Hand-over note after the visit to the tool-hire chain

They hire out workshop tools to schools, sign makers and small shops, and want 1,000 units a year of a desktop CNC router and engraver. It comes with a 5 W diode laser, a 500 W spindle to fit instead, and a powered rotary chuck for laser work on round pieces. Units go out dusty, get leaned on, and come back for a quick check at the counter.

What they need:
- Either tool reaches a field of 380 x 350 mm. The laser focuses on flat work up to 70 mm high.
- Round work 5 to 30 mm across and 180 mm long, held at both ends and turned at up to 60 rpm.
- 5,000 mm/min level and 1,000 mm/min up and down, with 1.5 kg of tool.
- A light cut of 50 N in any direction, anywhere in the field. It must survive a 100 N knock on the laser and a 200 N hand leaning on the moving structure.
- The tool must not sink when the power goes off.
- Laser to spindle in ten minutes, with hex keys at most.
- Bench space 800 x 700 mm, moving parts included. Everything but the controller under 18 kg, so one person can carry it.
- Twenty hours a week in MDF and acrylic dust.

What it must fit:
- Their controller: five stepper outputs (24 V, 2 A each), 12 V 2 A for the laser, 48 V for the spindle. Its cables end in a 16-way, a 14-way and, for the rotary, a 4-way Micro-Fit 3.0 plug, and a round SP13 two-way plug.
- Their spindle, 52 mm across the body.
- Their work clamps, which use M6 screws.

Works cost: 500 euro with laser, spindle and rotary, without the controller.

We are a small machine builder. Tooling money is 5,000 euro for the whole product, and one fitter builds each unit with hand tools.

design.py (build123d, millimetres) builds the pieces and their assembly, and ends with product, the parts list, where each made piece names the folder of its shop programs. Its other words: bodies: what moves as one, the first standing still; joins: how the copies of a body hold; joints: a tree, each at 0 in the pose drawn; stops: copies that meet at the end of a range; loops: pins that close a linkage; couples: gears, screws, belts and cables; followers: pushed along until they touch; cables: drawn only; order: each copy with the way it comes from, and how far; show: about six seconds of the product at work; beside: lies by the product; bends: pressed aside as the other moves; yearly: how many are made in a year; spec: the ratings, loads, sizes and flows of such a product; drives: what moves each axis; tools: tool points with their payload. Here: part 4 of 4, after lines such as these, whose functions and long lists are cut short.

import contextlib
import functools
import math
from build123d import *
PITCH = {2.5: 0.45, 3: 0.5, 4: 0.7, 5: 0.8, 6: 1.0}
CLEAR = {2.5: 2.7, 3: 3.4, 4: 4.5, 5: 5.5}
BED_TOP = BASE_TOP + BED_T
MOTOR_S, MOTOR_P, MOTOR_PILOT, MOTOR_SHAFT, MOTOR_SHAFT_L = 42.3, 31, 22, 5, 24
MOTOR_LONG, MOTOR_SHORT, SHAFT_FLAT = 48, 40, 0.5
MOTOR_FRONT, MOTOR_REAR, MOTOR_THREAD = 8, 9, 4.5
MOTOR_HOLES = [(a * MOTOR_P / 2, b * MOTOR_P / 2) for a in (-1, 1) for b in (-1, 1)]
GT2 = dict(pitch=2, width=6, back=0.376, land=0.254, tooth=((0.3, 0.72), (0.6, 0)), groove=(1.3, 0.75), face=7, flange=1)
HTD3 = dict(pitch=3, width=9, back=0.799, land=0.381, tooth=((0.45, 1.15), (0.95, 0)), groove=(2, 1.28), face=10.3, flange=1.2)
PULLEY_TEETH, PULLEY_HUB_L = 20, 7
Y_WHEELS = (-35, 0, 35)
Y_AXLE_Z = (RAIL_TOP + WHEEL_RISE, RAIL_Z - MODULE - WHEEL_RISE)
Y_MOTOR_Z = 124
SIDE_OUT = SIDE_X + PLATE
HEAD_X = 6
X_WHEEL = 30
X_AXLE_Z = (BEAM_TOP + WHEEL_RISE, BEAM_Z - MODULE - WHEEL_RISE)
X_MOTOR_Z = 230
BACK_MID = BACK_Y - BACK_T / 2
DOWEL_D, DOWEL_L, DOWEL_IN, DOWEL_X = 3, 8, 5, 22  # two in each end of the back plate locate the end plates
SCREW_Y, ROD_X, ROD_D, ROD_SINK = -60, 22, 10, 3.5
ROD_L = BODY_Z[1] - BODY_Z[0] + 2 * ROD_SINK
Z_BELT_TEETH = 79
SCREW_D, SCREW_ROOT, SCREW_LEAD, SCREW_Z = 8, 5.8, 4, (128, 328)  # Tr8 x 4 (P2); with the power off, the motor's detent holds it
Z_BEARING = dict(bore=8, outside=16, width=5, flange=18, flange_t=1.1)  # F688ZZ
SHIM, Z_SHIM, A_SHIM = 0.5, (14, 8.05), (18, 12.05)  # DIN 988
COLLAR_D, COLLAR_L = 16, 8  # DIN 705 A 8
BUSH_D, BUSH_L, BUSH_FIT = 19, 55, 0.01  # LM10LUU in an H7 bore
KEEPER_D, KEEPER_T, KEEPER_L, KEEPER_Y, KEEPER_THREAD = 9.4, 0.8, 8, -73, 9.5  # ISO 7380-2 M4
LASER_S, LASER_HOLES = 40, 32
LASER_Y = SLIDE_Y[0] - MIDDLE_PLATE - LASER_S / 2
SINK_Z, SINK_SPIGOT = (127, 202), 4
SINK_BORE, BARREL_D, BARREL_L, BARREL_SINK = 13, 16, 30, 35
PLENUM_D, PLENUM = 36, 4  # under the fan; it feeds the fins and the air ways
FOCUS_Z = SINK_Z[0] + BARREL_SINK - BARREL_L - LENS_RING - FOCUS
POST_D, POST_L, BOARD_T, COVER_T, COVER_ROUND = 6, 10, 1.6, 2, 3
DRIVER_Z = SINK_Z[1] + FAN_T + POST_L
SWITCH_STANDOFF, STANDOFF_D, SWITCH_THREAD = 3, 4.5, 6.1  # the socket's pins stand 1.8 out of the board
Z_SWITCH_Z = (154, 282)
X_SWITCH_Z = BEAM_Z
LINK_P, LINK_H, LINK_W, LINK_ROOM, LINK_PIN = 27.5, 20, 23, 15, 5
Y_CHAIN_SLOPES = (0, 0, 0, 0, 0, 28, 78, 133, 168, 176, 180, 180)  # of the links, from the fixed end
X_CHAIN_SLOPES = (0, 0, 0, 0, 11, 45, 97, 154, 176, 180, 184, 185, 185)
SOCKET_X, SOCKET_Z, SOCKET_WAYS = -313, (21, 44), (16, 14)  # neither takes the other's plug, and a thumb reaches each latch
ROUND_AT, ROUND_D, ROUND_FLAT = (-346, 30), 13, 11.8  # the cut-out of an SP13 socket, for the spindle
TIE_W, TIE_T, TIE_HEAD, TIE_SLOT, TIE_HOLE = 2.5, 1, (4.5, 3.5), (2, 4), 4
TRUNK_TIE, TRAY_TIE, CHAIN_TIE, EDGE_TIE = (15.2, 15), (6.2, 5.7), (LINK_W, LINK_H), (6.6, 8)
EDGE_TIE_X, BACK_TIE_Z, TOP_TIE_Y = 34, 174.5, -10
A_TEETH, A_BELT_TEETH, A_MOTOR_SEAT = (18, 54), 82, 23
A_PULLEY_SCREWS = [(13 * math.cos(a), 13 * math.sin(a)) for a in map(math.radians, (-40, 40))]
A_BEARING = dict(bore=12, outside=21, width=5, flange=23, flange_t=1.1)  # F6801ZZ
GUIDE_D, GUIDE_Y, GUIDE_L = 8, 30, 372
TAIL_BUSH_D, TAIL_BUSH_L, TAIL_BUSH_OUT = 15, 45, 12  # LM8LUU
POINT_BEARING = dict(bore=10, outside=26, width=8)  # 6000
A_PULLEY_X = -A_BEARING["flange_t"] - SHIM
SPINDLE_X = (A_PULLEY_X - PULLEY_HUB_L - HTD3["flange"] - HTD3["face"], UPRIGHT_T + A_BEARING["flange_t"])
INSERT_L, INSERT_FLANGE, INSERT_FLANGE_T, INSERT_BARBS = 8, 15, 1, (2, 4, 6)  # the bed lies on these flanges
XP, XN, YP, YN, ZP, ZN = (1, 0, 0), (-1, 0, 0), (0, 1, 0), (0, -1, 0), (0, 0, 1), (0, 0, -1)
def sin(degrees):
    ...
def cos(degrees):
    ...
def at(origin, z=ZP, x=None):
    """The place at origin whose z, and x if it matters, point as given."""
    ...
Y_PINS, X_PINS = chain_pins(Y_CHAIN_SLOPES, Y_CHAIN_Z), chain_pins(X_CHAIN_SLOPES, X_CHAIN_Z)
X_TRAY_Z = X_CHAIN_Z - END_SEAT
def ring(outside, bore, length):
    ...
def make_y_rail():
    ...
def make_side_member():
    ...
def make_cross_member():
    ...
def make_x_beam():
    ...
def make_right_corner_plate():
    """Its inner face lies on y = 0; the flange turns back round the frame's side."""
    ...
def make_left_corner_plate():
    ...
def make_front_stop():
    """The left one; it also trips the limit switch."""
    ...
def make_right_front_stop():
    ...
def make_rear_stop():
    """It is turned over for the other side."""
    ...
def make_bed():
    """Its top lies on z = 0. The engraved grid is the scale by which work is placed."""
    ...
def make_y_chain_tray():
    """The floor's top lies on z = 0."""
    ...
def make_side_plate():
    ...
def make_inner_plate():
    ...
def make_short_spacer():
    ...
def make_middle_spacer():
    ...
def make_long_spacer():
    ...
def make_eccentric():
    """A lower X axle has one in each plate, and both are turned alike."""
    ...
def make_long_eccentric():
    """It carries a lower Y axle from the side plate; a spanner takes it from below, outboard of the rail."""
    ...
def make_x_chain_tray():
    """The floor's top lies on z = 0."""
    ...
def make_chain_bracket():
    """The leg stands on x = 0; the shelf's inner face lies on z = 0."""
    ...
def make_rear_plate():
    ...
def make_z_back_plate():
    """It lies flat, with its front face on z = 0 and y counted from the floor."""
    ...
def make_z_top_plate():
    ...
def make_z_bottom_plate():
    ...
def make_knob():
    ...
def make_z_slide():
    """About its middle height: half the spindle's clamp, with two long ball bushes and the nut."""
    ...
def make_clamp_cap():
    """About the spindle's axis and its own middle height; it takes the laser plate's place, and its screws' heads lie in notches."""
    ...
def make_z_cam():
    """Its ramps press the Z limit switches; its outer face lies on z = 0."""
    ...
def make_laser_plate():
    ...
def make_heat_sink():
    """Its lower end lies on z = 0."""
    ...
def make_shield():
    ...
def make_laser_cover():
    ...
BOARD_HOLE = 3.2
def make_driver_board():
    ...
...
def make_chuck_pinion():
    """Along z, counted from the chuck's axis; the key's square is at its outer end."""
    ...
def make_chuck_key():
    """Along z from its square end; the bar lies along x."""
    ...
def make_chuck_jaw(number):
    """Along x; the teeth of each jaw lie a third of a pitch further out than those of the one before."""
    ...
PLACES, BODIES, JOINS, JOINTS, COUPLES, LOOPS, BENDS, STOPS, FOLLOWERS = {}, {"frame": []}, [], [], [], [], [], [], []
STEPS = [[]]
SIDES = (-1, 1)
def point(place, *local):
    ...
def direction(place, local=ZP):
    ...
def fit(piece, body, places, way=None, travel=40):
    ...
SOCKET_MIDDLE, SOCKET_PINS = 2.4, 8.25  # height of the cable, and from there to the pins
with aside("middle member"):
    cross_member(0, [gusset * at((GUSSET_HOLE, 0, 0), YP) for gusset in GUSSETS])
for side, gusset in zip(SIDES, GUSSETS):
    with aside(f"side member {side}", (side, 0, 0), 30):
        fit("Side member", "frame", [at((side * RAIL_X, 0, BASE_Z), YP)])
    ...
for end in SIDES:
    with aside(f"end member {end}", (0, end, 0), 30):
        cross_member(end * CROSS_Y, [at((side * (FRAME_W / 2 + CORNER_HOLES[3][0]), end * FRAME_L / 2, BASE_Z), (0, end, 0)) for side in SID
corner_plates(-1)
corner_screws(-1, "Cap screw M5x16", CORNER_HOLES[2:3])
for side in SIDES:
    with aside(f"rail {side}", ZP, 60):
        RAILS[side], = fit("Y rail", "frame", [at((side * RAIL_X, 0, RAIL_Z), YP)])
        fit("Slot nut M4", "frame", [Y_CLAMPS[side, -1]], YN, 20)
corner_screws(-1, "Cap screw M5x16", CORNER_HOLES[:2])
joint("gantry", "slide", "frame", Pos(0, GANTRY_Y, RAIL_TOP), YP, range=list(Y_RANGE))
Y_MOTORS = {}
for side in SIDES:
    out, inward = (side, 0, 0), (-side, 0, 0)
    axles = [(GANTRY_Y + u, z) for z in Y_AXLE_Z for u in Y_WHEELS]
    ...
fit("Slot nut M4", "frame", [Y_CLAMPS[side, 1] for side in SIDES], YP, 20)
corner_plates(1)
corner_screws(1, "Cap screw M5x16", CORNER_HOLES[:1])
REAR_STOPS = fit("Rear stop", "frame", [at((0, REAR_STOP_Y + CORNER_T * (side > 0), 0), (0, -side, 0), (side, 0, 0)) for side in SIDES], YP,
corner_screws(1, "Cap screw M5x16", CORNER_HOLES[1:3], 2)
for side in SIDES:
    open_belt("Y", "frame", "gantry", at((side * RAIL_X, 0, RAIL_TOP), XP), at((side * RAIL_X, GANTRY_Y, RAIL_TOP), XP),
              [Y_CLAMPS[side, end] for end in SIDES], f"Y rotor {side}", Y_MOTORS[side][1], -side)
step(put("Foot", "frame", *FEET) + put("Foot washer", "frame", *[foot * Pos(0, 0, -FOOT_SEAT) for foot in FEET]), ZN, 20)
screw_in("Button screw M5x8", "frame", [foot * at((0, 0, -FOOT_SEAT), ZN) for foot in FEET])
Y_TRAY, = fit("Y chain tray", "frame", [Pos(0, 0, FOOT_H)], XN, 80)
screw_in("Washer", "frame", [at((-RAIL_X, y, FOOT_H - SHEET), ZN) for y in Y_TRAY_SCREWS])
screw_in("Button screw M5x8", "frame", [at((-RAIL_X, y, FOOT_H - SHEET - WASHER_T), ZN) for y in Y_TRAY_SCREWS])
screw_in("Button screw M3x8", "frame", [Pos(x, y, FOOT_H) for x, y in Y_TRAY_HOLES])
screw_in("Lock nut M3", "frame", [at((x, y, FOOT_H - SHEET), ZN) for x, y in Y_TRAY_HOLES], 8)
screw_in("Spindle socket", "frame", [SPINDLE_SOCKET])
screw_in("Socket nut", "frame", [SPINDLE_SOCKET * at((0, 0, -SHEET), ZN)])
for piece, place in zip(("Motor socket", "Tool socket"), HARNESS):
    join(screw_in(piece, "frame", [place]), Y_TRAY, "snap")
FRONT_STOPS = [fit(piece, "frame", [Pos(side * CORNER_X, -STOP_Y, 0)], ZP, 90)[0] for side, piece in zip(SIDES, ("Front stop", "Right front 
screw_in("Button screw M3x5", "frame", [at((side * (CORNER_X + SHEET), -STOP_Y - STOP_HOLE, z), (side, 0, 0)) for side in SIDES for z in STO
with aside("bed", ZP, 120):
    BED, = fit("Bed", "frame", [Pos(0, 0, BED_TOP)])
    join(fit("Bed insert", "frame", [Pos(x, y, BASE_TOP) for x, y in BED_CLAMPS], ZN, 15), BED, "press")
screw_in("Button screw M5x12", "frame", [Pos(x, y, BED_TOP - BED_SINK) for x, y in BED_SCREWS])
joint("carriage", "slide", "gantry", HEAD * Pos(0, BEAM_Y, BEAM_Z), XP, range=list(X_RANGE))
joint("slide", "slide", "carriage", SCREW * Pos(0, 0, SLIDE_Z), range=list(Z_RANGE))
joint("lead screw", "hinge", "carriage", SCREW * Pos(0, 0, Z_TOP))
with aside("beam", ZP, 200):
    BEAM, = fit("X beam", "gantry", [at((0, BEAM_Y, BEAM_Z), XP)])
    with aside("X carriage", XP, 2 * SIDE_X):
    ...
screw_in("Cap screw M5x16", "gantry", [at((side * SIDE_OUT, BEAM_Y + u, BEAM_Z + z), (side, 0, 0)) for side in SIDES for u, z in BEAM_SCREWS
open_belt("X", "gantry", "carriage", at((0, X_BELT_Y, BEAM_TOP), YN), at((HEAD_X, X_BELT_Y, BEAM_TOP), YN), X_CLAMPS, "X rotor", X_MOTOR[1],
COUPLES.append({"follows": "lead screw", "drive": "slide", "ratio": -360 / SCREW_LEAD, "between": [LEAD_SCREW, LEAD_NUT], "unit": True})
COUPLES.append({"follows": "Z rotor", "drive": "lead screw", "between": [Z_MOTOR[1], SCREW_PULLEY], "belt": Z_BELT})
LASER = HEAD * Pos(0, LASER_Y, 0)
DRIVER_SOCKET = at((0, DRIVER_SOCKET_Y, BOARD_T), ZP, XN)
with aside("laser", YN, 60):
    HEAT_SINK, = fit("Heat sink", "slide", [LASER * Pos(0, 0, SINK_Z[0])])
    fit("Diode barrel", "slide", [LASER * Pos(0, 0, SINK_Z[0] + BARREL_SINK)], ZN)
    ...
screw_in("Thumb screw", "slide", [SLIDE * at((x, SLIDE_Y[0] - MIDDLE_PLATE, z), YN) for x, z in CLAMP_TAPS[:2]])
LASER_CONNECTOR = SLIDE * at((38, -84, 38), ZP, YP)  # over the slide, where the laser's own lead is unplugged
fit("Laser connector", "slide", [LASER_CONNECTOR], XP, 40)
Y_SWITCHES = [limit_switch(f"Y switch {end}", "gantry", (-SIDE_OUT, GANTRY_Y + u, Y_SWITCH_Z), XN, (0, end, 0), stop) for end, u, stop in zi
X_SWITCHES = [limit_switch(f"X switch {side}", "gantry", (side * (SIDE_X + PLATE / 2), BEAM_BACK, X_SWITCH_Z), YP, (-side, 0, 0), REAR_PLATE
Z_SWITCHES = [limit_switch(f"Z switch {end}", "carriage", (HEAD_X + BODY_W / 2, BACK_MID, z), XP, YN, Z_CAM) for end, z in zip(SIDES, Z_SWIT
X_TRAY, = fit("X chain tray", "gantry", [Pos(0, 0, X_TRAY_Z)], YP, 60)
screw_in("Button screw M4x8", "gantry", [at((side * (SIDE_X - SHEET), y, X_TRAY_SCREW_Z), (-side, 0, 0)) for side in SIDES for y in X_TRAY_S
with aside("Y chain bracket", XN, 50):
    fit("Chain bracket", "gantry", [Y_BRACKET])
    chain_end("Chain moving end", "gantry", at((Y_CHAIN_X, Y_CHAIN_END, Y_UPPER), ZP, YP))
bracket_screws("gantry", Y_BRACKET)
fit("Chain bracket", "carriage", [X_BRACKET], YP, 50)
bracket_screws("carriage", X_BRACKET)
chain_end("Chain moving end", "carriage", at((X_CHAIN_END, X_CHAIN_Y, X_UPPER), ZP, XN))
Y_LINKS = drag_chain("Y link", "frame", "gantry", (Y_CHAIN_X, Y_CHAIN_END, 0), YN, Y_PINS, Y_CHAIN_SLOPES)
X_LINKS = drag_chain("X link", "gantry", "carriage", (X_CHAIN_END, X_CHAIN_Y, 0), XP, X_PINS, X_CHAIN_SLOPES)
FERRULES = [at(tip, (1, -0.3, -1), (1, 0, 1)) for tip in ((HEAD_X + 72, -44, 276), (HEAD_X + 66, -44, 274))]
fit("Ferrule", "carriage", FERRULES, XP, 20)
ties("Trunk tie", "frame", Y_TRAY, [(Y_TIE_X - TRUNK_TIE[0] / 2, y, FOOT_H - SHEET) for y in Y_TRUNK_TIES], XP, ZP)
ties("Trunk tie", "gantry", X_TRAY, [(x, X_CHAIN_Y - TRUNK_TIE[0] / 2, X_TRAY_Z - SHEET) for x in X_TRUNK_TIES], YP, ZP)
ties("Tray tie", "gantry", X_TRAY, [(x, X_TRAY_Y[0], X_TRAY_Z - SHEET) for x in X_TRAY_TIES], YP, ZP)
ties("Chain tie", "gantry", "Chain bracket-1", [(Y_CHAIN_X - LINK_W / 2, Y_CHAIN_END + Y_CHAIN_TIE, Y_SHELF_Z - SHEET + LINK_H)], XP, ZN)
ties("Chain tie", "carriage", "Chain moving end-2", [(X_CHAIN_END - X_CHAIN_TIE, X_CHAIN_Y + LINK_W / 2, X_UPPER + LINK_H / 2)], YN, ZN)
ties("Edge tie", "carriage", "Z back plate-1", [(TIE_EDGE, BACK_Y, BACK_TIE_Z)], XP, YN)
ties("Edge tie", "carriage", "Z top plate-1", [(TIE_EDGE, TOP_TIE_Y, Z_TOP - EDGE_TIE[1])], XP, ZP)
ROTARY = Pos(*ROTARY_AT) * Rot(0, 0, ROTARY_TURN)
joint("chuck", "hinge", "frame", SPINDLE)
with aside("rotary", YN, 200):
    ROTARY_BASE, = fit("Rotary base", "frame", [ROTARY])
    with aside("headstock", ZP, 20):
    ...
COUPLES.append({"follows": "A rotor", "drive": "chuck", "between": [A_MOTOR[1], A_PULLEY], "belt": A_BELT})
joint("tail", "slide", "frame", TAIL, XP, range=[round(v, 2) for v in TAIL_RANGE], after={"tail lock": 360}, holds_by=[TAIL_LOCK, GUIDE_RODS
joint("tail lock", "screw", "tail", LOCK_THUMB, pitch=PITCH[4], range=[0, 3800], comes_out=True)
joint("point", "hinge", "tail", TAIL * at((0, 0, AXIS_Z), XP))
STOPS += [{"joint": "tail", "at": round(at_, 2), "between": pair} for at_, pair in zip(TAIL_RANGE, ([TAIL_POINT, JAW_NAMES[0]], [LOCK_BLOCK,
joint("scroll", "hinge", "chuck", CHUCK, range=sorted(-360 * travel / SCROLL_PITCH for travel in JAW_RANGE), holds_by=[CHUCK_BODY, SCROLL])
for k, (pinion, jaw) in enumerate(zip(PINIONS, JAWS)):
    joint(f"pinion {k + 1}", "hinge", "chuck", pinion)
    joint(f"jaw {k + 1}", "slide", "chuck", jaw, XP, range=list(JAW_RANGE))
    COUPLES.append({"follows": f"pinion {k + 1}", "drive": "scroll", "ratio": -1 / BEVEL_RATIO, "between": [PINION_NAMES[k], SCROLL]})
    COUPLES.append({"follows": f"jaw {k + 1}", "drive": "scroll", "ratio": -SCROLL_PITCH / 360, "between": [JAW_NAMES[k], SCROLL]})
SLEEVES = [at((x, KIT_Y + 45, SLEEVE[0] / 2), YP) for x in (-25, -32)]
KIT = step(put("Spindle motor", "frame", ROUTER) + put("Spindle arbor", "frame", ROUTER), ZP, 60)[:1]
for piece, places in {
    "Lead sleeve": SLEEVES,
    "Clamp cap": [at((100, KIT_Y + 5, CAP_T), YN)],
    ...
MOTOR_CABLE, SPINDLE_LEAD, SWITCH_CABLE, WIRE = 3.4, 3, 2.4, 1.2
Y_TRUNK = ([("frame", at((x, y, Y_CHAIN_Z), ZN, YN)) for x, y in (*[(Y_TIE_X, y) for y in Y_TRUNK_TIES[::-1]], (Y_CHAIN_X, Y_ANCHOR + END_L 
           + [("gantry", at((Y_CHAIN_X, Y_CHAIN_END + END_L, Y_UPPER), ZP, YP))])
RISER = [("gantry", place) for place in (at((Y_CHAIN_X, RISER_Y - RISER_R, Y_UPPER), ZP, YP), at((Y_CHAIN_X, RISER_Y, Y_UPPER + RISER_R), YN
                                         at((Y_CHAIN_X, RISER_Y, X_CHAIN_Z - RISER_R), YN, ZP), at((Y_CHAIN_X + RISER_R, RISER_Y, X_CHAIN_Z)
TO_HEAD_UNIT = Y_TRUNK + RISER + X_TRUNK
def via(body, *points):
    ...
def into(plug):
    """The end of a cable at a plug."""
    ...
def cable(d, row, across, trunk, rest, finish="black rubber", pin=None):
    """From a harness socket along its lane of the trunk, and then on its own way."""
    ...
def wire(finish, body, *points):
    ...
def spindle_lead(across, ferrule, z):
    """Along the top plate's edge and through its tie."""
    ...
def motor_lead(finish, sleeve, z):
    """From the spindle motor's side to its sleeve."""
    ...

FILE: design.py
def diode_wire(finish, y):
    """From the barrel up the bore, out through the groove under the fan, and up to its pad."""
    groove, outside = SINK_Z[1] - PLENUM / 2, LASER_S / 2
    way = [((-2, y, SINK_Z[0] + BARREL_SINK), ZP), ((-2, y, groove - 8), ZP), ((6, y, groove), XP), ((outside - 2, y, groove), XP),
           ((outside + 3.5, y, groove + 6), ZP), ((outside + 2, y, DRIVER_Z - 14), (-0.2, 0, 1)), ((WIRE_PAD_X, 2 * y, DRIVER_Z), ZP)]
    return wire(finish, "slide", *[(point(LASER, *spot), heading) for spot, heading in way])


def fan_wire(finish, y):
    outside = LASER_S / 2
    way = [((-outside, y, SINK_Z[1] + 8), (-0.3, 0, 1)), ((-outside - 1.5, y, DRIVER_Z - 13), ZP), ((-WIRE_PAD_X, 2 * y, DRIVER_Z), ZP)]
    return wire(finish, "slide", *[(point(LASER, *spot), heading) for spot, heading in way])


def on_tray(y, d):
    return [((x, y, X_TRAY_Z + d / 2 + 0.3), XP) for x in (-170, SIDE_OUT)]


WIRE_PAD_X, WIRE_GAP = 17.5, 0.9
ROTARY_PLUG = ROTARY * at((87, 66, CABLE_SOCKET[2] / 2), ZP, YN)
fit("Rotary harness socket", "frame", [ROTARY_PLUG], ZP, 10)
CABLES = [
    cable(MOTOR_CABLE, 0, 5.3, Y_TRUNK, via("gantry", ((-310, -4, 96), (-0.2, 1, 0)), ((-316, 10, 110), (-0.3, 0, 1)), ((-321, -4, Y_MOTOR_Z), YN), into(Y_MOTORS[-1][2]))),
    cable(MOTOR_CABLE, 0, 1.8, Y_TRUNK + RISER, via("gantry", *on_tray(26.3, MOTOR_CABLE), ((304, 24, 146), (0.4, -0.3, -1)), ((321, -2, Y_MOTOR_Z), YN), into(Y_MOTORS[1][2]))),
    cable(MOTOR_CABLE, 0, -5.3, TO_HEAD_UNIT, via("carriage", ((26, 54, 281), (-1, 0.35, 0)), into(X_MOTOR[2]))),
    cable(MOTOR_CABLE, 0, -1.8, TO_HEAD_UNIT, via("carriage", ((44, 50, 272), (-0.1, 0.5, 1)), ((27, 61, 289), XN), ((HEAD_X + 5, 52, 272), (-0.2, -0.3, -1)), into(Z_MOTOR[2]))),
    cable(MOTOR_CABLE, 1, 5.4, TO_HEAD_UNIT, via("carriage", ((49, 25, 271), (0.4, -1, 0)), ((57, 2, 250), (0.1, -0.45, -0.9)))  # from here it hangs slack for the slide's travel
          + via("slide", ((62, -62, 268), (0, -0.8, 0.6)), ((56, -79, 278), (-0.7, -0.7, 0.1)), into(LASER_CONNECTOR))),
    {"d": MOTOR_CABLE, "finish": "black rubber", "through": via("slide", (point(LASER_CONNECTOR, 0, INLINE[1], 0), XN), ((-4, -87, 279), XN), ((-16, -90, 266), ZN), ((-6, -88, 243), (1, 0, -0.6)),
                                                                ((HEAD_X - 1, -99, 239.5), YN), into(LASER * Pos(0, 0, DRIVER_Z + SOCKET_MIDDLE) * DRIVER_SOCKET))},
    spindle_lead(-1, FERRULES[0], 297.7),
    spindle_lead(2.1, FERRULES[1], 294.6),
    motor_lead("red plastic", SLEEVES[0], ROUTER_L - 10), motor_lead("black plastic", SLEEVES[1], ROUTER_L - 5),
    cable(SWITCH_CABLE, 1, -6.1, Y_TRUNK, via("gantry", ((-295, -24, 80), ZN), ((-289, -37, 68), (0.4, -1, -0.2)), into(Y_SWITCHES[0]))),
    cable(SWITCH_CABLE, 1, -3.7, Y_TRUNK, via("gantry", ((-301, -22, 77), ZN), ((-304, -36, 61), YN), ((-295, -46, 59), XP), ((-285, -36, 61), YP), into(Y_SWITCHES[1]))),
    cable(SWITCH_CABLE, 2, -4.5, Y_TRUNK + RISER[:3], via("gantry", ((-300, 28, 178), (0, -1, 0.6)), ((-289, 16, X_SWITCH_Z), XP), into(X_SWITCHES[0]))),
    cable(SWITCH_CABLE, 2, -1.5, Y_TRUNK + RISER, via("gantry", *on_tray(23.3, SWITCH_CABLE), ((288, 20, 175), (0, -0.5, 1)), into(X_SWITCHES[1]))),
    cable(SWITCH_CABLE, 2, 4.5, TO_HEAD_UNIT, via("carriage", ((47, 29, 267), (0.7, -0.7, 0)), ((55, 24, 252), ZN), ((67, 24, 220), (1, 0, -0.7)), ((93, 24, 204), (1, 0, -0.8)),
                                                 ((100, 24, 192), ZN), ((90, 23, 183), XN), ((78, 20, 197), (-0.3, -0.3, 1)), ((66, 4, 219), (-0.5, -1, 0.3)), ((50, -25, 217), (-0.3, -1, -0.4)),
                                                 ((46.4, BACK_MID, 198), ZN), ((46.4, BACK_MID, BACK_TIE_Z), ZN), ((52, BACK_MID, 167), (0.8, 0, -0.6)), ((57, BACK_MID, 156), ZN),
                                                 ((57, -35, 146), ZN), ((56, -25, 135), YP), ((53, -16, 144), ZP), into(Z_SWITCHES[0]))),
    cable(SWITCH_CABLE, 2, 1.5, TO_HEAD_UNIT, via("carriage", ((48, 33, 269), (0.9, -0.5, 0)), ((58, 27, 252), ZN), ((67, 27, 215), (1, 0, -0.9)), ((86, 27, 197), (0.1, 0, -1)),
                                                 ((77, 27, 187), XN), ((67, 22, 199), (-0.1, -0.3, 1)), ((63, 19, 222), (-0.3, -0.1, 1)), ((49, 12, 254), (-0.2, -0.3, 1)),
                                                 ((49, -12, Z_SWITCH_Z[1]), YN), into(Z_SWITCHES[1]))),
    diode_wire("red plastic", -WIRE_GAP), diode_wire("black plastic", WIRE_GAP), fan_wire("red plastic", -WIRE_GAP), fan_wire("black plastic", WIRE_GAP),
    {"d": MOTOR_CABLE, "finish": "black rubber", "through": via("frame", (point(A_MOTOR[2]), direction(A_MOTOR[2], YN)), (point(ROTARY, 45, 54, 30), direction(ROTARY, (0.4, 0.7, -0.9))),
                                                                (point(ROTARY, 64, 65, 7), direction(ROTARY, (1, 0.2, -0.5))), into(ROTARY_PLUG))},
]




def chain_pose(name, slopes, pins, shift):
    """The hinge angles of a chain whose moving end has gone so far toward its bend."""
    radius, start = (pins[-1][1] - pins[0][1]) / 2, pins[0][0]

    def track(centre, s):
        turn = min(max(s, 0) / radius, math.pi)
        return (centre + min(s, 0) + radius * math.sin(turn) - max(s - math.pi * radius, 0), radius * (1 - math.cos(turn)))

    def solve(too_short, low, high):
        for _ in range(24):
            low, high = ((low + high) / 2, high) if too_short((low + high) / 2) else (low, (low + high) / 2)
        return low

    def walk(centre):
        s, spots = start - centre, [(start, 0)]
        for _ in slopes:
            s = solve(lambda t: math.dist(track(centre, t), spots[-1]) < LINK_P, s, s + 2 * LINK_P)
            spots.append(track(centre, s))
        return spots

    spots = walk(solve(lambda centre: walk(centre)[-1][0] < shift, start, start + len(slopes) * LINK_P))
    turned_by = [math.degrees(math.atan2(abs(b[1] - a[1]), b[0] - a[0])) - slope for a, b, slope in zip(spots, spots[1:], slopes)]
    return {f"{name} {k + 1}": round(turned_by[k] - turned_by[k - 1], 2) for k in range(1, len(slopes) - 1)}


def show():
    frames, focus, across, deep = 56, BED_TOP - FOCUS_Z, 85, 68
    moves = []
    for k in range(1, frames + 1):
        angle = 360 * k / frames
        x, y, z = across * sin(angle), deep * (cos(angle) - 1), focus * min(1, 2.2 * k / frames)
        pose = {"carriage": round(x, 2), "gantry": round(y, 2), "slide": round(z, 2), "chuck": round(2 * angle, 2)}
        pose |= chain_pose("X link", X_CHAIN_SLOPES, X_PINS, x) | chain_pose("Y link", Y_CHAIN_SLOPES, Y_PINS, -y)
        moves.append({"move": pose, "seconds": 0.12, "steady": True})
    return moves


# ---- Pieces

BLACK, BRIGHT, POWDER = "black anodised", "aluminium", "black paint"
AL, AL_PROFILE, STEEL_SHEET, STEEL_BAR = "aluminium 6061-T6", "aluminium 6063-T6", "steel DC01", "free-cutting steel 11SMnPb30"
MADE = {
    "Y rail": (AL_PROFILE, BLACK), "Side member": (AL_PROFILE, BLACK), "Cross member": (AL_PROFILE, BLACK), "X beam": (AL_PROFILE, BLACK),
    "Right corner plate": (STEEL_SHEET, POWDER), "Left corner plate": (STEEL_SHEET, POWDER), "Front stop": (STEEL_SHEET, POWDER), "Rear stop": (STEEL_SHEET, POWDER),
    "Y chain tray": (STEEL_SHEET, POWDER), "X chain tray": (STEEL_SHEET, POWDER), "Chain bracket": (STEEL_SHEET, POWDER), "Bed": ("MDF", "#e2bd9c MDF"),
    "Side plate": (AL, BLACK), "Inner plate": (AL, BLACK), "Rear plate": (AL, BLACK),
    "Short spacer": (AL, BRIGHT), "Middle spacer": (AL, BRIGHT), "Long spacer": (AL, BRIGHT), "Eccentric": (STEEL_BAR, "zinc steel"),
    "Z back plate": (AL, BRIGHT), "Z top plate": (AL, BRIGHT), "Z bottom plate": (AL, BRIGHT), "Z slide": (AL, BRIGHT), "Knob": (AL, BLACK), "Z cam": ("acetal (POM)", "black plastic"),
    "Laser plate": (AL, BLACK), "Heat sink": (AL_PROFILE, BLACK), "Shield": ("acrylic", "#6e0c0a plastic"), "Laser cover": ("acrylic", "clear"),
    "Driver board": ("FR4", "black plastic"), "Switch board": ("FR4", "black plastic"),
    "Rotary base": (AL, BLACK), "Head plate": (AL, BLACK), "Tail plate": (AL, BLACK), "Chuck flange": (AL, BLACK), "Lock block": (AL, BLACK),
    "Chuck spindle": ("steel C45", "steel"), "Tail point": ("alloy steel 42CrMo4", "steel"), "Bearing spacer": (AL, BRIGHT),
    "Right front stop": (STEEL_SHEET, POWDER), "Long eccentric": (STEEL_BAR, "zinc steel"),
    "Clamp cap": (AL, BRIGHT), "Foot riser": ("acetal (POM)", "black plastic"), "Rotary bracket": (STEEL_SHEET, POWDER),
}
# Screws without a lock nut go in with medium thread locker, but for the thumb screws and those of the clamp cap, the bed and the rotary's brackets; the diode's barrel with heat paste
STANDARDS = {"Cap": "ISO4762", "Button": "ISO7380", "Flat": "ISO10642", "Set": "ISO4026"}
SCREWS = [piece for piece in PLACES if piece.split()[0] in STANDARDS]
BLACK_SCREWS = [piece for piece in SCREWS if piece.startswith("Set")] + ["Cap screw M3x6", "Cap screw M3x8", "Button screw M5x12"]


def thread(d, start, end, male=False, pitch=None):
    return {"male": male, "d": d, "pitch": pitch or PITCH[d], "from": list(start), "to": list(end)}


def bought(name, material, finish, grams, threads=(), **more):
    return {"bought": name, "material": material, "finish": finish, "grams": grams, **({"threads": list(threads)} if threads else {}), **more}


def stepper(size, rating, grams, rotor_grams):
    name = f"stepper motor NEMA 17, {rating}"
    taps = [thread(3, (x, y, 0), (x, y, -MOTOR_THREAD)) for x, y in MOTOR_HOLES]
    return {f"{size} stepper": bought(name, "steel", "black paint", grams - rotor_grams, taps), f"{size} stepper rotor": bought(name, "steel", "steel", rotor_grams)}


def timing_pulley(kind, belt, teeth, bore, grams, more=()):
    z, hub = PULLEY_HUB_L / 2, pulley_hub(belt, teeth, bore) / 2
    return bought(f"timing pulley {kind}, {teeth} teeth, bore {bore}", "aluminium", BRIGHT, grams, [thread(3, (bore / 2, 0, z), (hub, 0, z)), thread(3, (0, bore / 2, z), (0, hub, z)), *more])


def ball_bearing(piece, name, inner, outer):
    return {f"{piece} inner ring": bought(name, "steel", "steel", inner), f"{piece} outer ring": bought(name, "steel", "steel", outer)}


def belt(name, grams):
    return bought(name, "rubber", "black rubber", grams, flexible=True)


RIM_TAPS = [thread(3, (x, y, A_PULLEY_X - SPINDLE_X[0]), (x, y, PULLEY_HUB_L + HTD3["flange"])) for x, y in A_PULLEY_SCREWS]
ROUTER_NAME = "air-cooled spindle motor 52, 48 V 500 W, with ER11 chuck"
CHAIN, CHUCK_NAME, FAN, SWITCH = "drag chain 15 x 15, R28", "three-jaw scroll chuck 63, plain back, register 48", "fan 40 x 40 x 20, 12 V 1.5 W", "limit switch, sub-miniature with lever, 5 V 0.1 A"
BOUGHT = {
    **{piece: {"bought": f"{STANDARDS[piece.split()[0]]} {piece.split()[2]}", "finish": "blackened steel" if piece in BLACK_SCREWS else "zinc steel"} for piece in SCREWS},
    "Lock nut M3": {"bought": "ISO10511 M3"},
    "Lock nut M5": bought("nylon-insert lock nut DIN 985 M5", "steel", "zinc steel", 1.2, [thread(5, (0, 0, 0), (0, 0, LOCK_NUT[5][2]))]),
    "Dowel pin": {"bought": f"ISO2338 {DOWEL_D}x{DOWEL_L}"},
    "Keeper screw": bought("flanged button head screw ISO 7380-2 M4 x 8", "steel", "zinc steel", 1.4, [thread(4, (0, 0, 0), (0, 0, -KEEPER_L), True)]),
    "Stack screw": bought("pan head screw DIN 7985 M3 x 50", "steel", "zinc steel", 2.6, [thread(3, (0, 0, 0), (0, 0, -STACK_SCREW_L), True)]),
    "Washer": {"bought": "ISO7089 M5"},
    **{f"Slot nut M{d}": bought(f"sliding slot nut M{d} with sprung ball, slot 6", "steel", "zinc steel", 2, [thread(d, (0, 0, top), (0, 0, bottom))]) for d, (top, bottom) in SLOT_NUT_Z.items()},
    "Thumb screw": bought("knurled thumb screw DIN 464 M4 x 10", "steel", "zinc steel", 8, [thread(4, (0, 0, 0), (0, 0, -THUMB_L), True)]),
    "Bed insert": bought("flanged press-in insert for wood M6, barbed", "steel", "zinc steel", 2, [thread(6, (0, 0, -INSERT_FLANGE_T), (0, 0, INSERT_L))]),
    "Foot": bought("rubber foot 25 x 12 with steel washer", "rubber", "black rubber", 5),
    "Foot washer": bought("rubber foot 25 x 12 with steel washer", "steel", "zinc steel", 0.8),
    "Gusset": bought("cast corner bracket 2028", "aluminium", POWDER, 12),
    "Wheel tyre": bought("mini V wheel 15.2 x 8.8 with two MR105ZZ", "acetal", "black plastic", 1.3),
    "Wheel bearings": bought("mini V wheel 15.2 x 8.8 with two MR105ZZ", "steel", "steel", 3),
    **stepper("Long", "48 long, 0.55 N m, 2 A", 370, 65), **stepper("Short", "40 long, 0.42 N m, 1.7 A", 280, 50),
    "Motor plug": bought("plug JST PHR-6", "PA6", "white plastic", 0.3),
    "Motor pulley": timing_pulley("GT2", GT2, PULLEY_TEETH, MOTOR_SHAFT, 5), "Screw pulley": timing_pulley("GT2", GT2, PULLEY_TEETH, SCREW_D, 4),
    "Small A pulley": timing_pulley("HTD 3M", HTD3, A_TEETH[0], MOTOR_SHAFT, 10), "Large A pulley": timing_pulley("HTD 3M", HTD3, A_TEETH[1], A_BEARING["bore"], 70, RIM_TAPS),
    "Y belt": belt("timing belt GT2 x 6, open, 660 long", 5), "Y belt loop": belt("timing belt GT2 x 6, open, 660 long", 0.9),
    "X belt": belt("timing belt GT2 x 6, open, 690 long", 5.5), "X belt loop": belt("timing belt GT2 x 6, open, 690 long", 0.8),
    "Z belt": belt("timing belt 158-2GT-6", 1.3), "A belt": belt("timing belt HTD 246-3M-9", 5),
    "Z rod": bought("linear shaft 10 h6 x 157 +-0.05, hard chromed, ends tapped M4", "steel", "chrome", 94, [thread(4, (0, 0, 0), (0, 0, ROD_THREAD)), thread(4, (0, 0, ROD_L), (0, 0, ROD_L - ROD_THREAD))]),
    "Guide rod": bought("linear shaft 8 h6 x 372, hard chromed", "steel", "chrome", 147),
    "Z ball bush": bought("linear ball bush LM10LUU", "steel", "steel", 62), "Tail ball bush": bought("linear ball bush LM8LUU", "steel", "steel", 31),
    "Lead screw": bought("lead screw Tr8 x 4 (P2) x 200 with flanged brass nut", "stainless steel", "steel", 63),
    "Lead nut": bought("lead screw Tr8 x 4 (P2) x 200 with flanged brass nut", "brass", "brass", 12),
    **ball_bearing("Z bearing", "flanged ball bearing F688ZZ C3", 1.2, 3), **ball_bearing("A bearing", "flanged ball bearing F6801ZZ C3", 2, 5), **ball_bearing("Point bearing", "ball bearing 6000-2RS C3", 6, 13),
    "Z shim": bought("shim ring DIN 988 8 x 14 x 0.5", "steel", "steel", 0.4), "A shim": bought("shim ring DIN 988 12 x 18 x 0.5", "steel", "steel", 0.6),
    "Shaft collar": bought("shaft collar DIN 705 A 8", "steel", "zinc steel", 9, [thread(4, (0, SCREW_D / 2, COLLAR_L / 2), (0, COLLAR_D / 2, COLLAR_L / 2))]),
    "Rod support": bought("shaft support SK8", "aluminium", BLACK, 24, [thread(4, (0, -0.6, SUPPORT_PINCH), (0, -SUPPORT_TOWER / 2, SUPPORT_PINCH))]),
    "Chain link": bought(CHAIN, "PA6", "#25272b plastic", 6),
    "Chain fixed end": bought(f"end bracket with pins for {CHAIN}", "PA6", "#25272b plastic", 6), "Chain moving end": bought(f"end bracket with holes for {CHAIN}", "PA6", "#25272b plastic", 6),
    "Limit switch": bought(SWITCH, "PA6", "black plastic", 0.6), "Limit switch lever": bought(SWITCH, "stainless steel", "steel", 0.1),
    "Switch socket": bought("socket JST S2B-PH with its plug", "PA6", "white plastic", 0.3), "Driver socket": bought("socket JST S3B-PH with its plug", "PA6", "white plastic", 0.4),
    "Switch spacer": bought("nylon spacer 4.5 x 2.7 x 3", "PA6", "black plastic", 0.04), "Board spacer": bought("nylon spacer 6 x 3.2 x 10", "PA6", "black plastic", 0.25),
    **{piece: bought(f"panel socket Micro-Fit 3.0 series 43020, {ways} ways, 5.5 A a pin", "PA6", "black plastic", 4) for piece, ways in zip(("Motor socket", "Tool socket"), SOCKET_WAYS)},
    **{f"{kind} tie": bought(f"cable tie {TIE_W} x {length}", "PA6", "black plastic", 0.2, flexible=True) for kind, length in (("Tray", 60), ("Edge", 80), ("Trunk", 100), ("Chain", 150))},
    "Rotary harness socket": bought("cable socket Micro-Fit 3.0, 4 ways, 5.5 A a pin", "PA6", "black plastic", 1),
    "Spindle socket": bought("round panel socket SP13, 2 ways, 13 A", "PA6", "black plastic", 6, [thread(ROUND_D, (0, 0, 0), (0, 0, -ROUND_THREAD), True, ROUND_PITCH)]),
    "Socket nut": bought("nut M13 x 1 of the round panel socket", "PA6", "black plastic", 0.5, [thread(ROUND_D, (0, 0, 0), (0, 0, ROUND_NUT[1]), False, ROUND_PITCH)]),
    "Laser connector": bought("in-line plug and socket JST SM, 3 ways, 3 A", "PA6", "black plastic", 1.5),
    "Spindle motor": bought(ROUTER_NAME, "steel", "black paint", 850), "Spindle arbor": bought(ROUTER_NAME, "steel", "steel", 75),
    "Lead sleeve": bought("insulated socket terminal 1.5 mm2", "brass", "white plastic", 0.6),
    "Chuck key": bought("chuck key, 6 square", "steel", "blackened steel", 42),
    "Ferrule": bought("insulated pin terminal 1.5 mm2", "brass", "steel", 0.3),
    "Fan frame": bought(FAN, "PBT", "black plastic", 14), "Fan rotor": bought(FAN, "PBT", "black plastic", 14),
    "Diode barrel": bought("laser diode 450 nm, 5 W optical, 4.5 V 3 A, in a brass barrel with a lens that focuses at 20 mm", "brass", "brass", 45),
    "Chuck body": bought(CHUCK_NAME, "steel", "steel", 520, [thread(4, (x, y, 0), (x, y, 8)) for x, y in CHUCK_SCREWS]),
    "Chuck cover": bought(CHUCK_NAME, "steel", "steel", 35), "Chuck scroll": bought(CHUCK_NAME, "steel", "steel", 95), "Chuck pinion": bought(CHUCK_NAME, "steel", "blackened steel", 11),
    **{f"Chuck jaw {letter}": bought(CHUCK_NAME, "steel", "steel", 29) for letter in "ABC"},
}


def copies(piece, shape):
    return [place * shape for place in PLACES[piece]]


if __name__ == "__main__":
    assembly = Compound(children=[
        *copies("Y rail", make_y_rail()),  # Y rail
        *copies("Side member", make_side_member()),  # Side member
        *copies("Cross member", make_cross_member()),  # Cross member
        *copies("X beam", make_x_beam()),  # X beam
        *copies("Right corner plate", make_right_corner_plate()),  # Right corner plate
        *copies("Left corner plate", make_left_corner_plate()),  # Left corner plate
        *copies("Front stop", make_front_stop()),  # Front stop
        *copies("Right front stop", make_right_front_stop()),  # Right front stop
        *copies("Rear stop", make_rear_stop()),  # Rear stop
        *copies("Y chain tray", make_y_chain_tray()),  # Y chain tray
        *copies("X chain tray", make_x_chain_tray()),  # X chain tray
        *copies("Chain bracket", make_chain_bracket()),  # Chain bracket
        *copies("Bed", make_bed()),  # Bed
        *copies("Side plate", make_side_plate()),  # Side plate
        *copies("Inner plate", make_inner_plate()),  # Inner plate
        *copies("Rear plate", make_rear_plate()),  # Rear plate
        *copies("Short spacer", make_short_spacer()),  # Short spacer
        *copies("Middle spacer", make_middle_spacer()),  # Middle spacer
        *copies("Long spacer", make_long_spacer()),  # Long spacer
        *copies("Eccentric", make_eccentric()),  # Eccentric
        *copies("Long eccentric", make_long_eccentric()),  # Long eccentric
        *copies("Z back plate", make_z_back_plate()),  # Z back plate
        *copies("Z top plate", make_z_top_plate()),  # Z top plate
        *copies("Z bottom plate", make_z_bottom_plate()),  # Z bottom plate
        *copies("Z slide", make_z_slide()),  # Z slide
        *copies("Knob", make_knob()),  # Knob
        *copies("Z cam", make_z_cam()),  # Z cam
        *copies("Laser plate", make_laser_plate()),  # Laser plate
        *copies("Heat sink", make_heat_sink()),  # Heat sink
        *copies("Shield", make_shield()),  # Shield
        *copies("Laser cover", make_laser_cover()),  # Laser cover
        *copies("Driver board", make_driver_board()),  # Driver board
        *copies("Switch board", make_switch_board()),  # Switch board
        *copies("Rotary base", make_rotary_base()),  # Rotary base
        *copies("Head plate", make_head_plate()),  # Head plate
        *copies("Tail plate", make_tail_plate()),  # Tail plate
        *copies("Chuck flange", make_chuck_flange()),  # Chuck flange
        *copies("Lock block", make_lock_block()),  # Lock block
        *copies("Chuck spindle", make_chuck_spindle()),  # Chuck spindle
        *copies("Tail point", make_tail_point()),  # Tail point
        *copies("Bearing spacer", make_bearing_spacer()),  # Bearing spacer
        *copies("Clamp cap", make_clamp_cap()),  # Clamp cap
        *copies("Foot riser", make_foot_riser()),  # Foot riser
        *copies("Rotary bracket", make_rotary_bracket()),  # Rotary bracket
        *copies("Button screw M5x8", make_button_screw(5, 8)),  # Button screw M5x8
        *copies("Cap screw M5x16", make_cap_screw(5, 16)),  # Cap screw M5x16
        *copies("Cap screw M5x8", make_cap_screw(5, 8)),  # Cap screw M5x8
        *copies("Cap screw M3x10", make_cap_screw(3, 10)),  # Cap screw M3x10
        *copies("Set screw M3x4", make_set_screw(3, 4)),  # Set screw M3x4
        *copies("Button screw M5x45", make_button_screw(5, 45)),  # Button screw M5x45
        *copies("Button screw M4x6", make_button_screw(4, 6)),  # Button screw M4x6
        *copies("Button screw M3x5", make_button_screw(3, 5)),  # Button screw M3x5
        *copies("Button screw M5x12", make_button_screw(5, 12)),  # Button screw M5x12
        *copies("Cap screw M5x65", make_cap_screw(5, 65)),  # Cap screw M5x65
        *copies("Cap screw M4x12", make_cap_screw(4, 12)),  # Cap screw M4x12
        *copies("Cap screw M3x8", make_cap_screw(3, 8)),  # Cap screw M3x8
        *copies("Cap screw M3x12", make_cap_screw(3, 12)),  # Cap screw M3x12
        *copies("Set screw M4x4", make_set_screw(4, 4)),  # Set screw M4x4
        *copies("Set screw M4x8", make_set_screw(4, 8)),  # Set screw M4x8
        *copies("Set screw M4x10", make_set_screw(4, 10)),  # Set screw M4x10
        *copies("Button screw M3x10", make_button_screw(3, 10)),  # Button screw M3x10
        *copies("Button screw M2.5x10", make_button_screw(2.5, 10)),  # Button screw M2.5x10
        *copies("Button screw M4x8", make_button_screw(4, 8)),  # Button screw M4x8
        *copies("Flat screw M3x10", make_flat_screw(3, 10)),  # Flat screw M3x10
        *copies("Button screw M3x8", make_button_screw(3, 8)),  # Button screw M3x8
        *copies("Cap screw M3x6", make_cap_screw(3, 6)),  # Cap screw M3x6
        *copies("Cap screw M4x25", make_cap_screw(4, 25)),  # Cap screw M4x25
        *copies("Cap screw M4x40", make_cap_screw(4, 40)),  # Cap screw M4x40
        *copies("Flat screw M5x16", make_flat_screw(5, 16)),  # Flat screw M5x16
        *copies("Lock nut M3", make_lock_nut(3)),  # Lock nut M3
        *copies("Lock nut M5", make_lock_nut(5)),  # Lock nut M5

        *copies("Stack screw", make_stack_screw()),  # Stack screw
        *copies("Washer", make_washer()),  # Washer
        *copies("Keeper screw", make_keeper_screw()),  # Keeper screw
        *copies("Dowel pin", make_dowel_pin()),  # Dowel pin
        *copies("Slot nut M4", make_slot_nut(4)),  # Slot nut M4
        *copies("Slot nut M5", make_slot_nut(5)),  # Slot nut M5
        *copies("Thumb screw", make_thumb_screw()),  # Thumb screw
        *copies("Bed insert", make_bed_insert()),  # Bed insert
        *copies("Foot", make_foot()),  # Foot
        *copies("Foot washer", make_foot_washer()),  # Foot washer
        *copies("Gusset", make_gusset()),  # Gusset
        *copies("Wheel tyre", make_wheel_tyre()),  # Wheel tyre
        *copies("Wheel bearings", make_wheel_bearings()),  # Wheel bearings
        *copies("Long stepper", make_stepper(MOTOR_LONG)),  # Long stepper
        *copies("Long stepper rotor", make_stepper_rotor(MOTOR_LONG)),  # Long stepper rotor
        *copies("Short stepper", make_stepper(MOTOR_SHORT)),  # Short stepper
        *copies("Short stepper rotor", make_stepper_rotor(MOTOR_SHORT)),  # Short stepper rotor
        *copies("Motor plug", make_motor_plug()),  # Motor plug
        *copies("Motor pulley", make_pulley(GT2, PULLEY_TEETH, MOTOR_SHAFT)),  # Motor pulley
        *copies("Screw pulley", make_pulley(GT2, PULLEY_TEETH, SCREW_D)),  # Screw pulley
        *copies("Small A pulley", make_pulley(HTD3, A_TEETH[0], MOTOR_SHAFT)),  # Small A pulley
        *copies("Large A pulley", make_pulley(HTD3, A_TEETH[1], A_BEARING["bore"], large=True)),  # Large A pulley
        *copies("Y belt", make_y_belt()),  # Y belt
        *copies("Y belt loop", make_belt_loop(Y_WHEELS[-1], Y_MOTOR_Z - Y_AXLE_Z[0])),  # Y belt loop
        *copies("X belt", make_x_belt()),  # X belt
        *copies("X belt loop", make_belt_loop(X_WHEEL, X_MOTOR_Z - X_AXLE_Z[0])),  # X belt loop
        *copies("Z belt", make_endless_belt(GT2, (PULLEY_TEETH, PULLEY_TEETH), Z_BELT_TEETH)),  # Z belt
        *copies("A belt", make_endless_belt(HTD3, A_TEETH, A_BELT_TEETH)),  # A belt
        *copies("Z rod", make_rod(ROD_D, ROD_L, True)),  # Z rod
        *copies("Guide rod", make_rod(GUIDE_D, GUIDE_L, False)),  # Guide rod
        *copies("Z ball bush", make_ball_bush(ROD_D, BUSH_D, BUSH_L)),  # Z ball bush
        *copies("Tail ball bush", make_ball_bush(GUIDE_D, TAIL_BUSH_D, TAIL_BUSH_L)),  # Tail ball bush
        *copies("Lead screw", make_lead_screw()),  # Lead screw
        *copies("Lead nut", make_lead_nut()),  # Lead nut
        *copies("Z bearing inner ring", make_inner_ring(Z_BEARING)),  # Z bearing inner ring
        *copies("Z bearing outer ring", make_outer_ring(Z_BEARING)),  # Z bearing outer ring
        *copies("A bearing inner ring", make_inner_ring(A_BEARING)),  # A bearing inner ring
        *copies("A bearing outer ring", make_outer_ring(A_BEARING)),  # A bearing outer ring
        *copies("Point bearing inner ring", make_inner_ring(POINT_BEARING)),  # Point bearing inner ring
        *copies("Point bearing outer ring", make_outer_ring(POINT_BEARING)),  # Point bearing outer ring
        *copies("Z shim", ring(*Z_SHIM, SHIM)),  # Z shim
        *copies("A shim", ring(*A_SHIM, SHIM)),  # A shim
        *copies("Shaft collar", make_shaft_collar()),  # Shaft collar
        *copies("Rod support", make_rod_support()),  # Rod support
        *copies("Chain link", make_chain_link()),  # Chain link
        *copies("Chain fixed end", make_chain_end(True)),  # Chain fixed end
        *copies("Chain moving end", make_chain_end(False)),  # Chain moving end
        *copies("Limit switch", make_limit_switch()),  # Limit switch
        *copies("Limit switch lever", make_switch_lever()),  # Limit switch lever
        *copies("Switch socket", make_board_socket(2)),  # Switch socket
        *copies("Driver socket", make_board_socket(3)),  # Driver socket
        *copies("Switch spacer", ring(STANDOFF_D, CLEAR[2.5], SWITCH_STANDOFF)),  # Switch spacer
        *copies("Board spacer", ring(POST_D, BOARD_HOLE, POST_L)),  # Board spacer
        *copies("Motor socket", make_harness_socket(0)),  # Motor socket
        *copies("Tool socket", make_harness_socket(1)),  # Tool socket
        *copies("Spindle socket", make_spindle_socket()),  # Spindle socket
        *copies("Socket nut", make_socket_nut()),  # Socket nut
        *copies("Laser connector", make_laser_connector()),  # Laser connector
        *copies("Spindle motor", make_spindle_motor()),  # Spindle motor
        *copies("Spindle arbor", make_spindle_arbor()),  # Spindle arbor
        *copies("Lead sleeve", ring(*SLEEVE)),  # Lead sleeve
        *copies("Tray tie", make_cable_tie(*TRAY_TIE)),  # Tray tie
        *copies("Edge tie", make_cable_tie(*EDGE_TIE)),  # Edge tie
        *copies("Trunk tie", make_cable_tie(*TRUNK_TIE)),  # Trunk tie
        *copies("Chain tie", make_cable_tie(*CHAIN_TIE)),  # Chain tie
        *copies("Rotary harness socket", make_rotary_harness_socket()),  # Rotary harness socket
        *copies("Ferrule", make_ferrule()),  # Ferrule
        *copies("Fan frame", make_fan_frame()),  # Fan frame
        *copies("Fan rotor", make_fan_rotor()),  # Fan rotor
        *copies("Diode barrel", make_diode_barrel()),  # Diode barrel
        *copies("Chuck body", make_chuck_body()),  # Chuck body
        *copies("Chuck cover", make_chuck_cover()),  # Chuck cover
        *copies("Chuck scroll", make_chuck_scroll()),  # Chuck scroll
        *copies("Chuck pinion", make_chuck_pinion()),  # Chuck pinion
        *copies("Chuck jaw A", make_chuck_jaw(0)),  # Chuck jaw A
        *copies("Chuck jaw B", make_chuck_jaw(1)),  # Chuck jaw B
        *copies("Chuck jaw C", make_chuck_jaw(2)),  # Chuck jaw C
        *copies("Chuck key", make_chuck_key()),  # Chuck key
    ])

product = {
    "name": "Desktop gantry router with diode laser and chuck rotary",
    "yearly": 1000,
    "pieces": {**{piece: {"folder": piece.lower().replace(" ", "_"), "material": material, "finish": finish} for piece, (material, finish) in MADE.items()}, **BOUGHT},
    "bodies": BODIES,
    "joins": JOINS,
    "joints": JOINTS,
    "stops": STOPS,
    "loops": LOOPS,
    "couples": COUPLES,
    "followers": FOLLOWERS,
    "bends": BENDS,
    # Peak is the motor's holding torque on the pulley's pitch radius, through the screw with half to spare, or through 3 : 1;
    # on X and Y, rated is the working tension of the 6 mm belt
    "drives": [
        *[{"joint": "gantry", "by": Y_MOTORS[side][0], "rated": 26, "peak": 86, "speed": 83} for side in SIDES],
        {"joint": "carriage", "by": X_MOTOR[0], "rated": 26, "peak": 86, "speed": 83},
        {"joint": "slide", "by": Z_MOTOR[0], "rated": 90, "peak": 180, "speed": 17},
        {"joint": "chuck", "by": A_MOTOR[0], "rated": 0.6, "peak": 1.26, "speed": 360},
    ],
    "tools": [{"on": Z_SLIDE, "at": [HEAD_X, LASER_Y, FOCUS_Z], "payload_kg": 1.5}],
    "cables": CABLES,
    "order": STEPS[0],
    "show": show(),
    "beside": [ROTARY_BASE, *KIT],
    "spec": {
        "grams": 14000,
        "loads": [  # a light cut with the spindle, a knock on the laser, and a hand on the beam
            {"on": Z_SLIDE, "newtons": 50, "way": list(YP)}, {"on": HEAT_SINK, "newtons": 100, "way": list(YN)}, {"on": BEAM, "newtons": 200, "way": list(ZN)},
        ],
    },
}
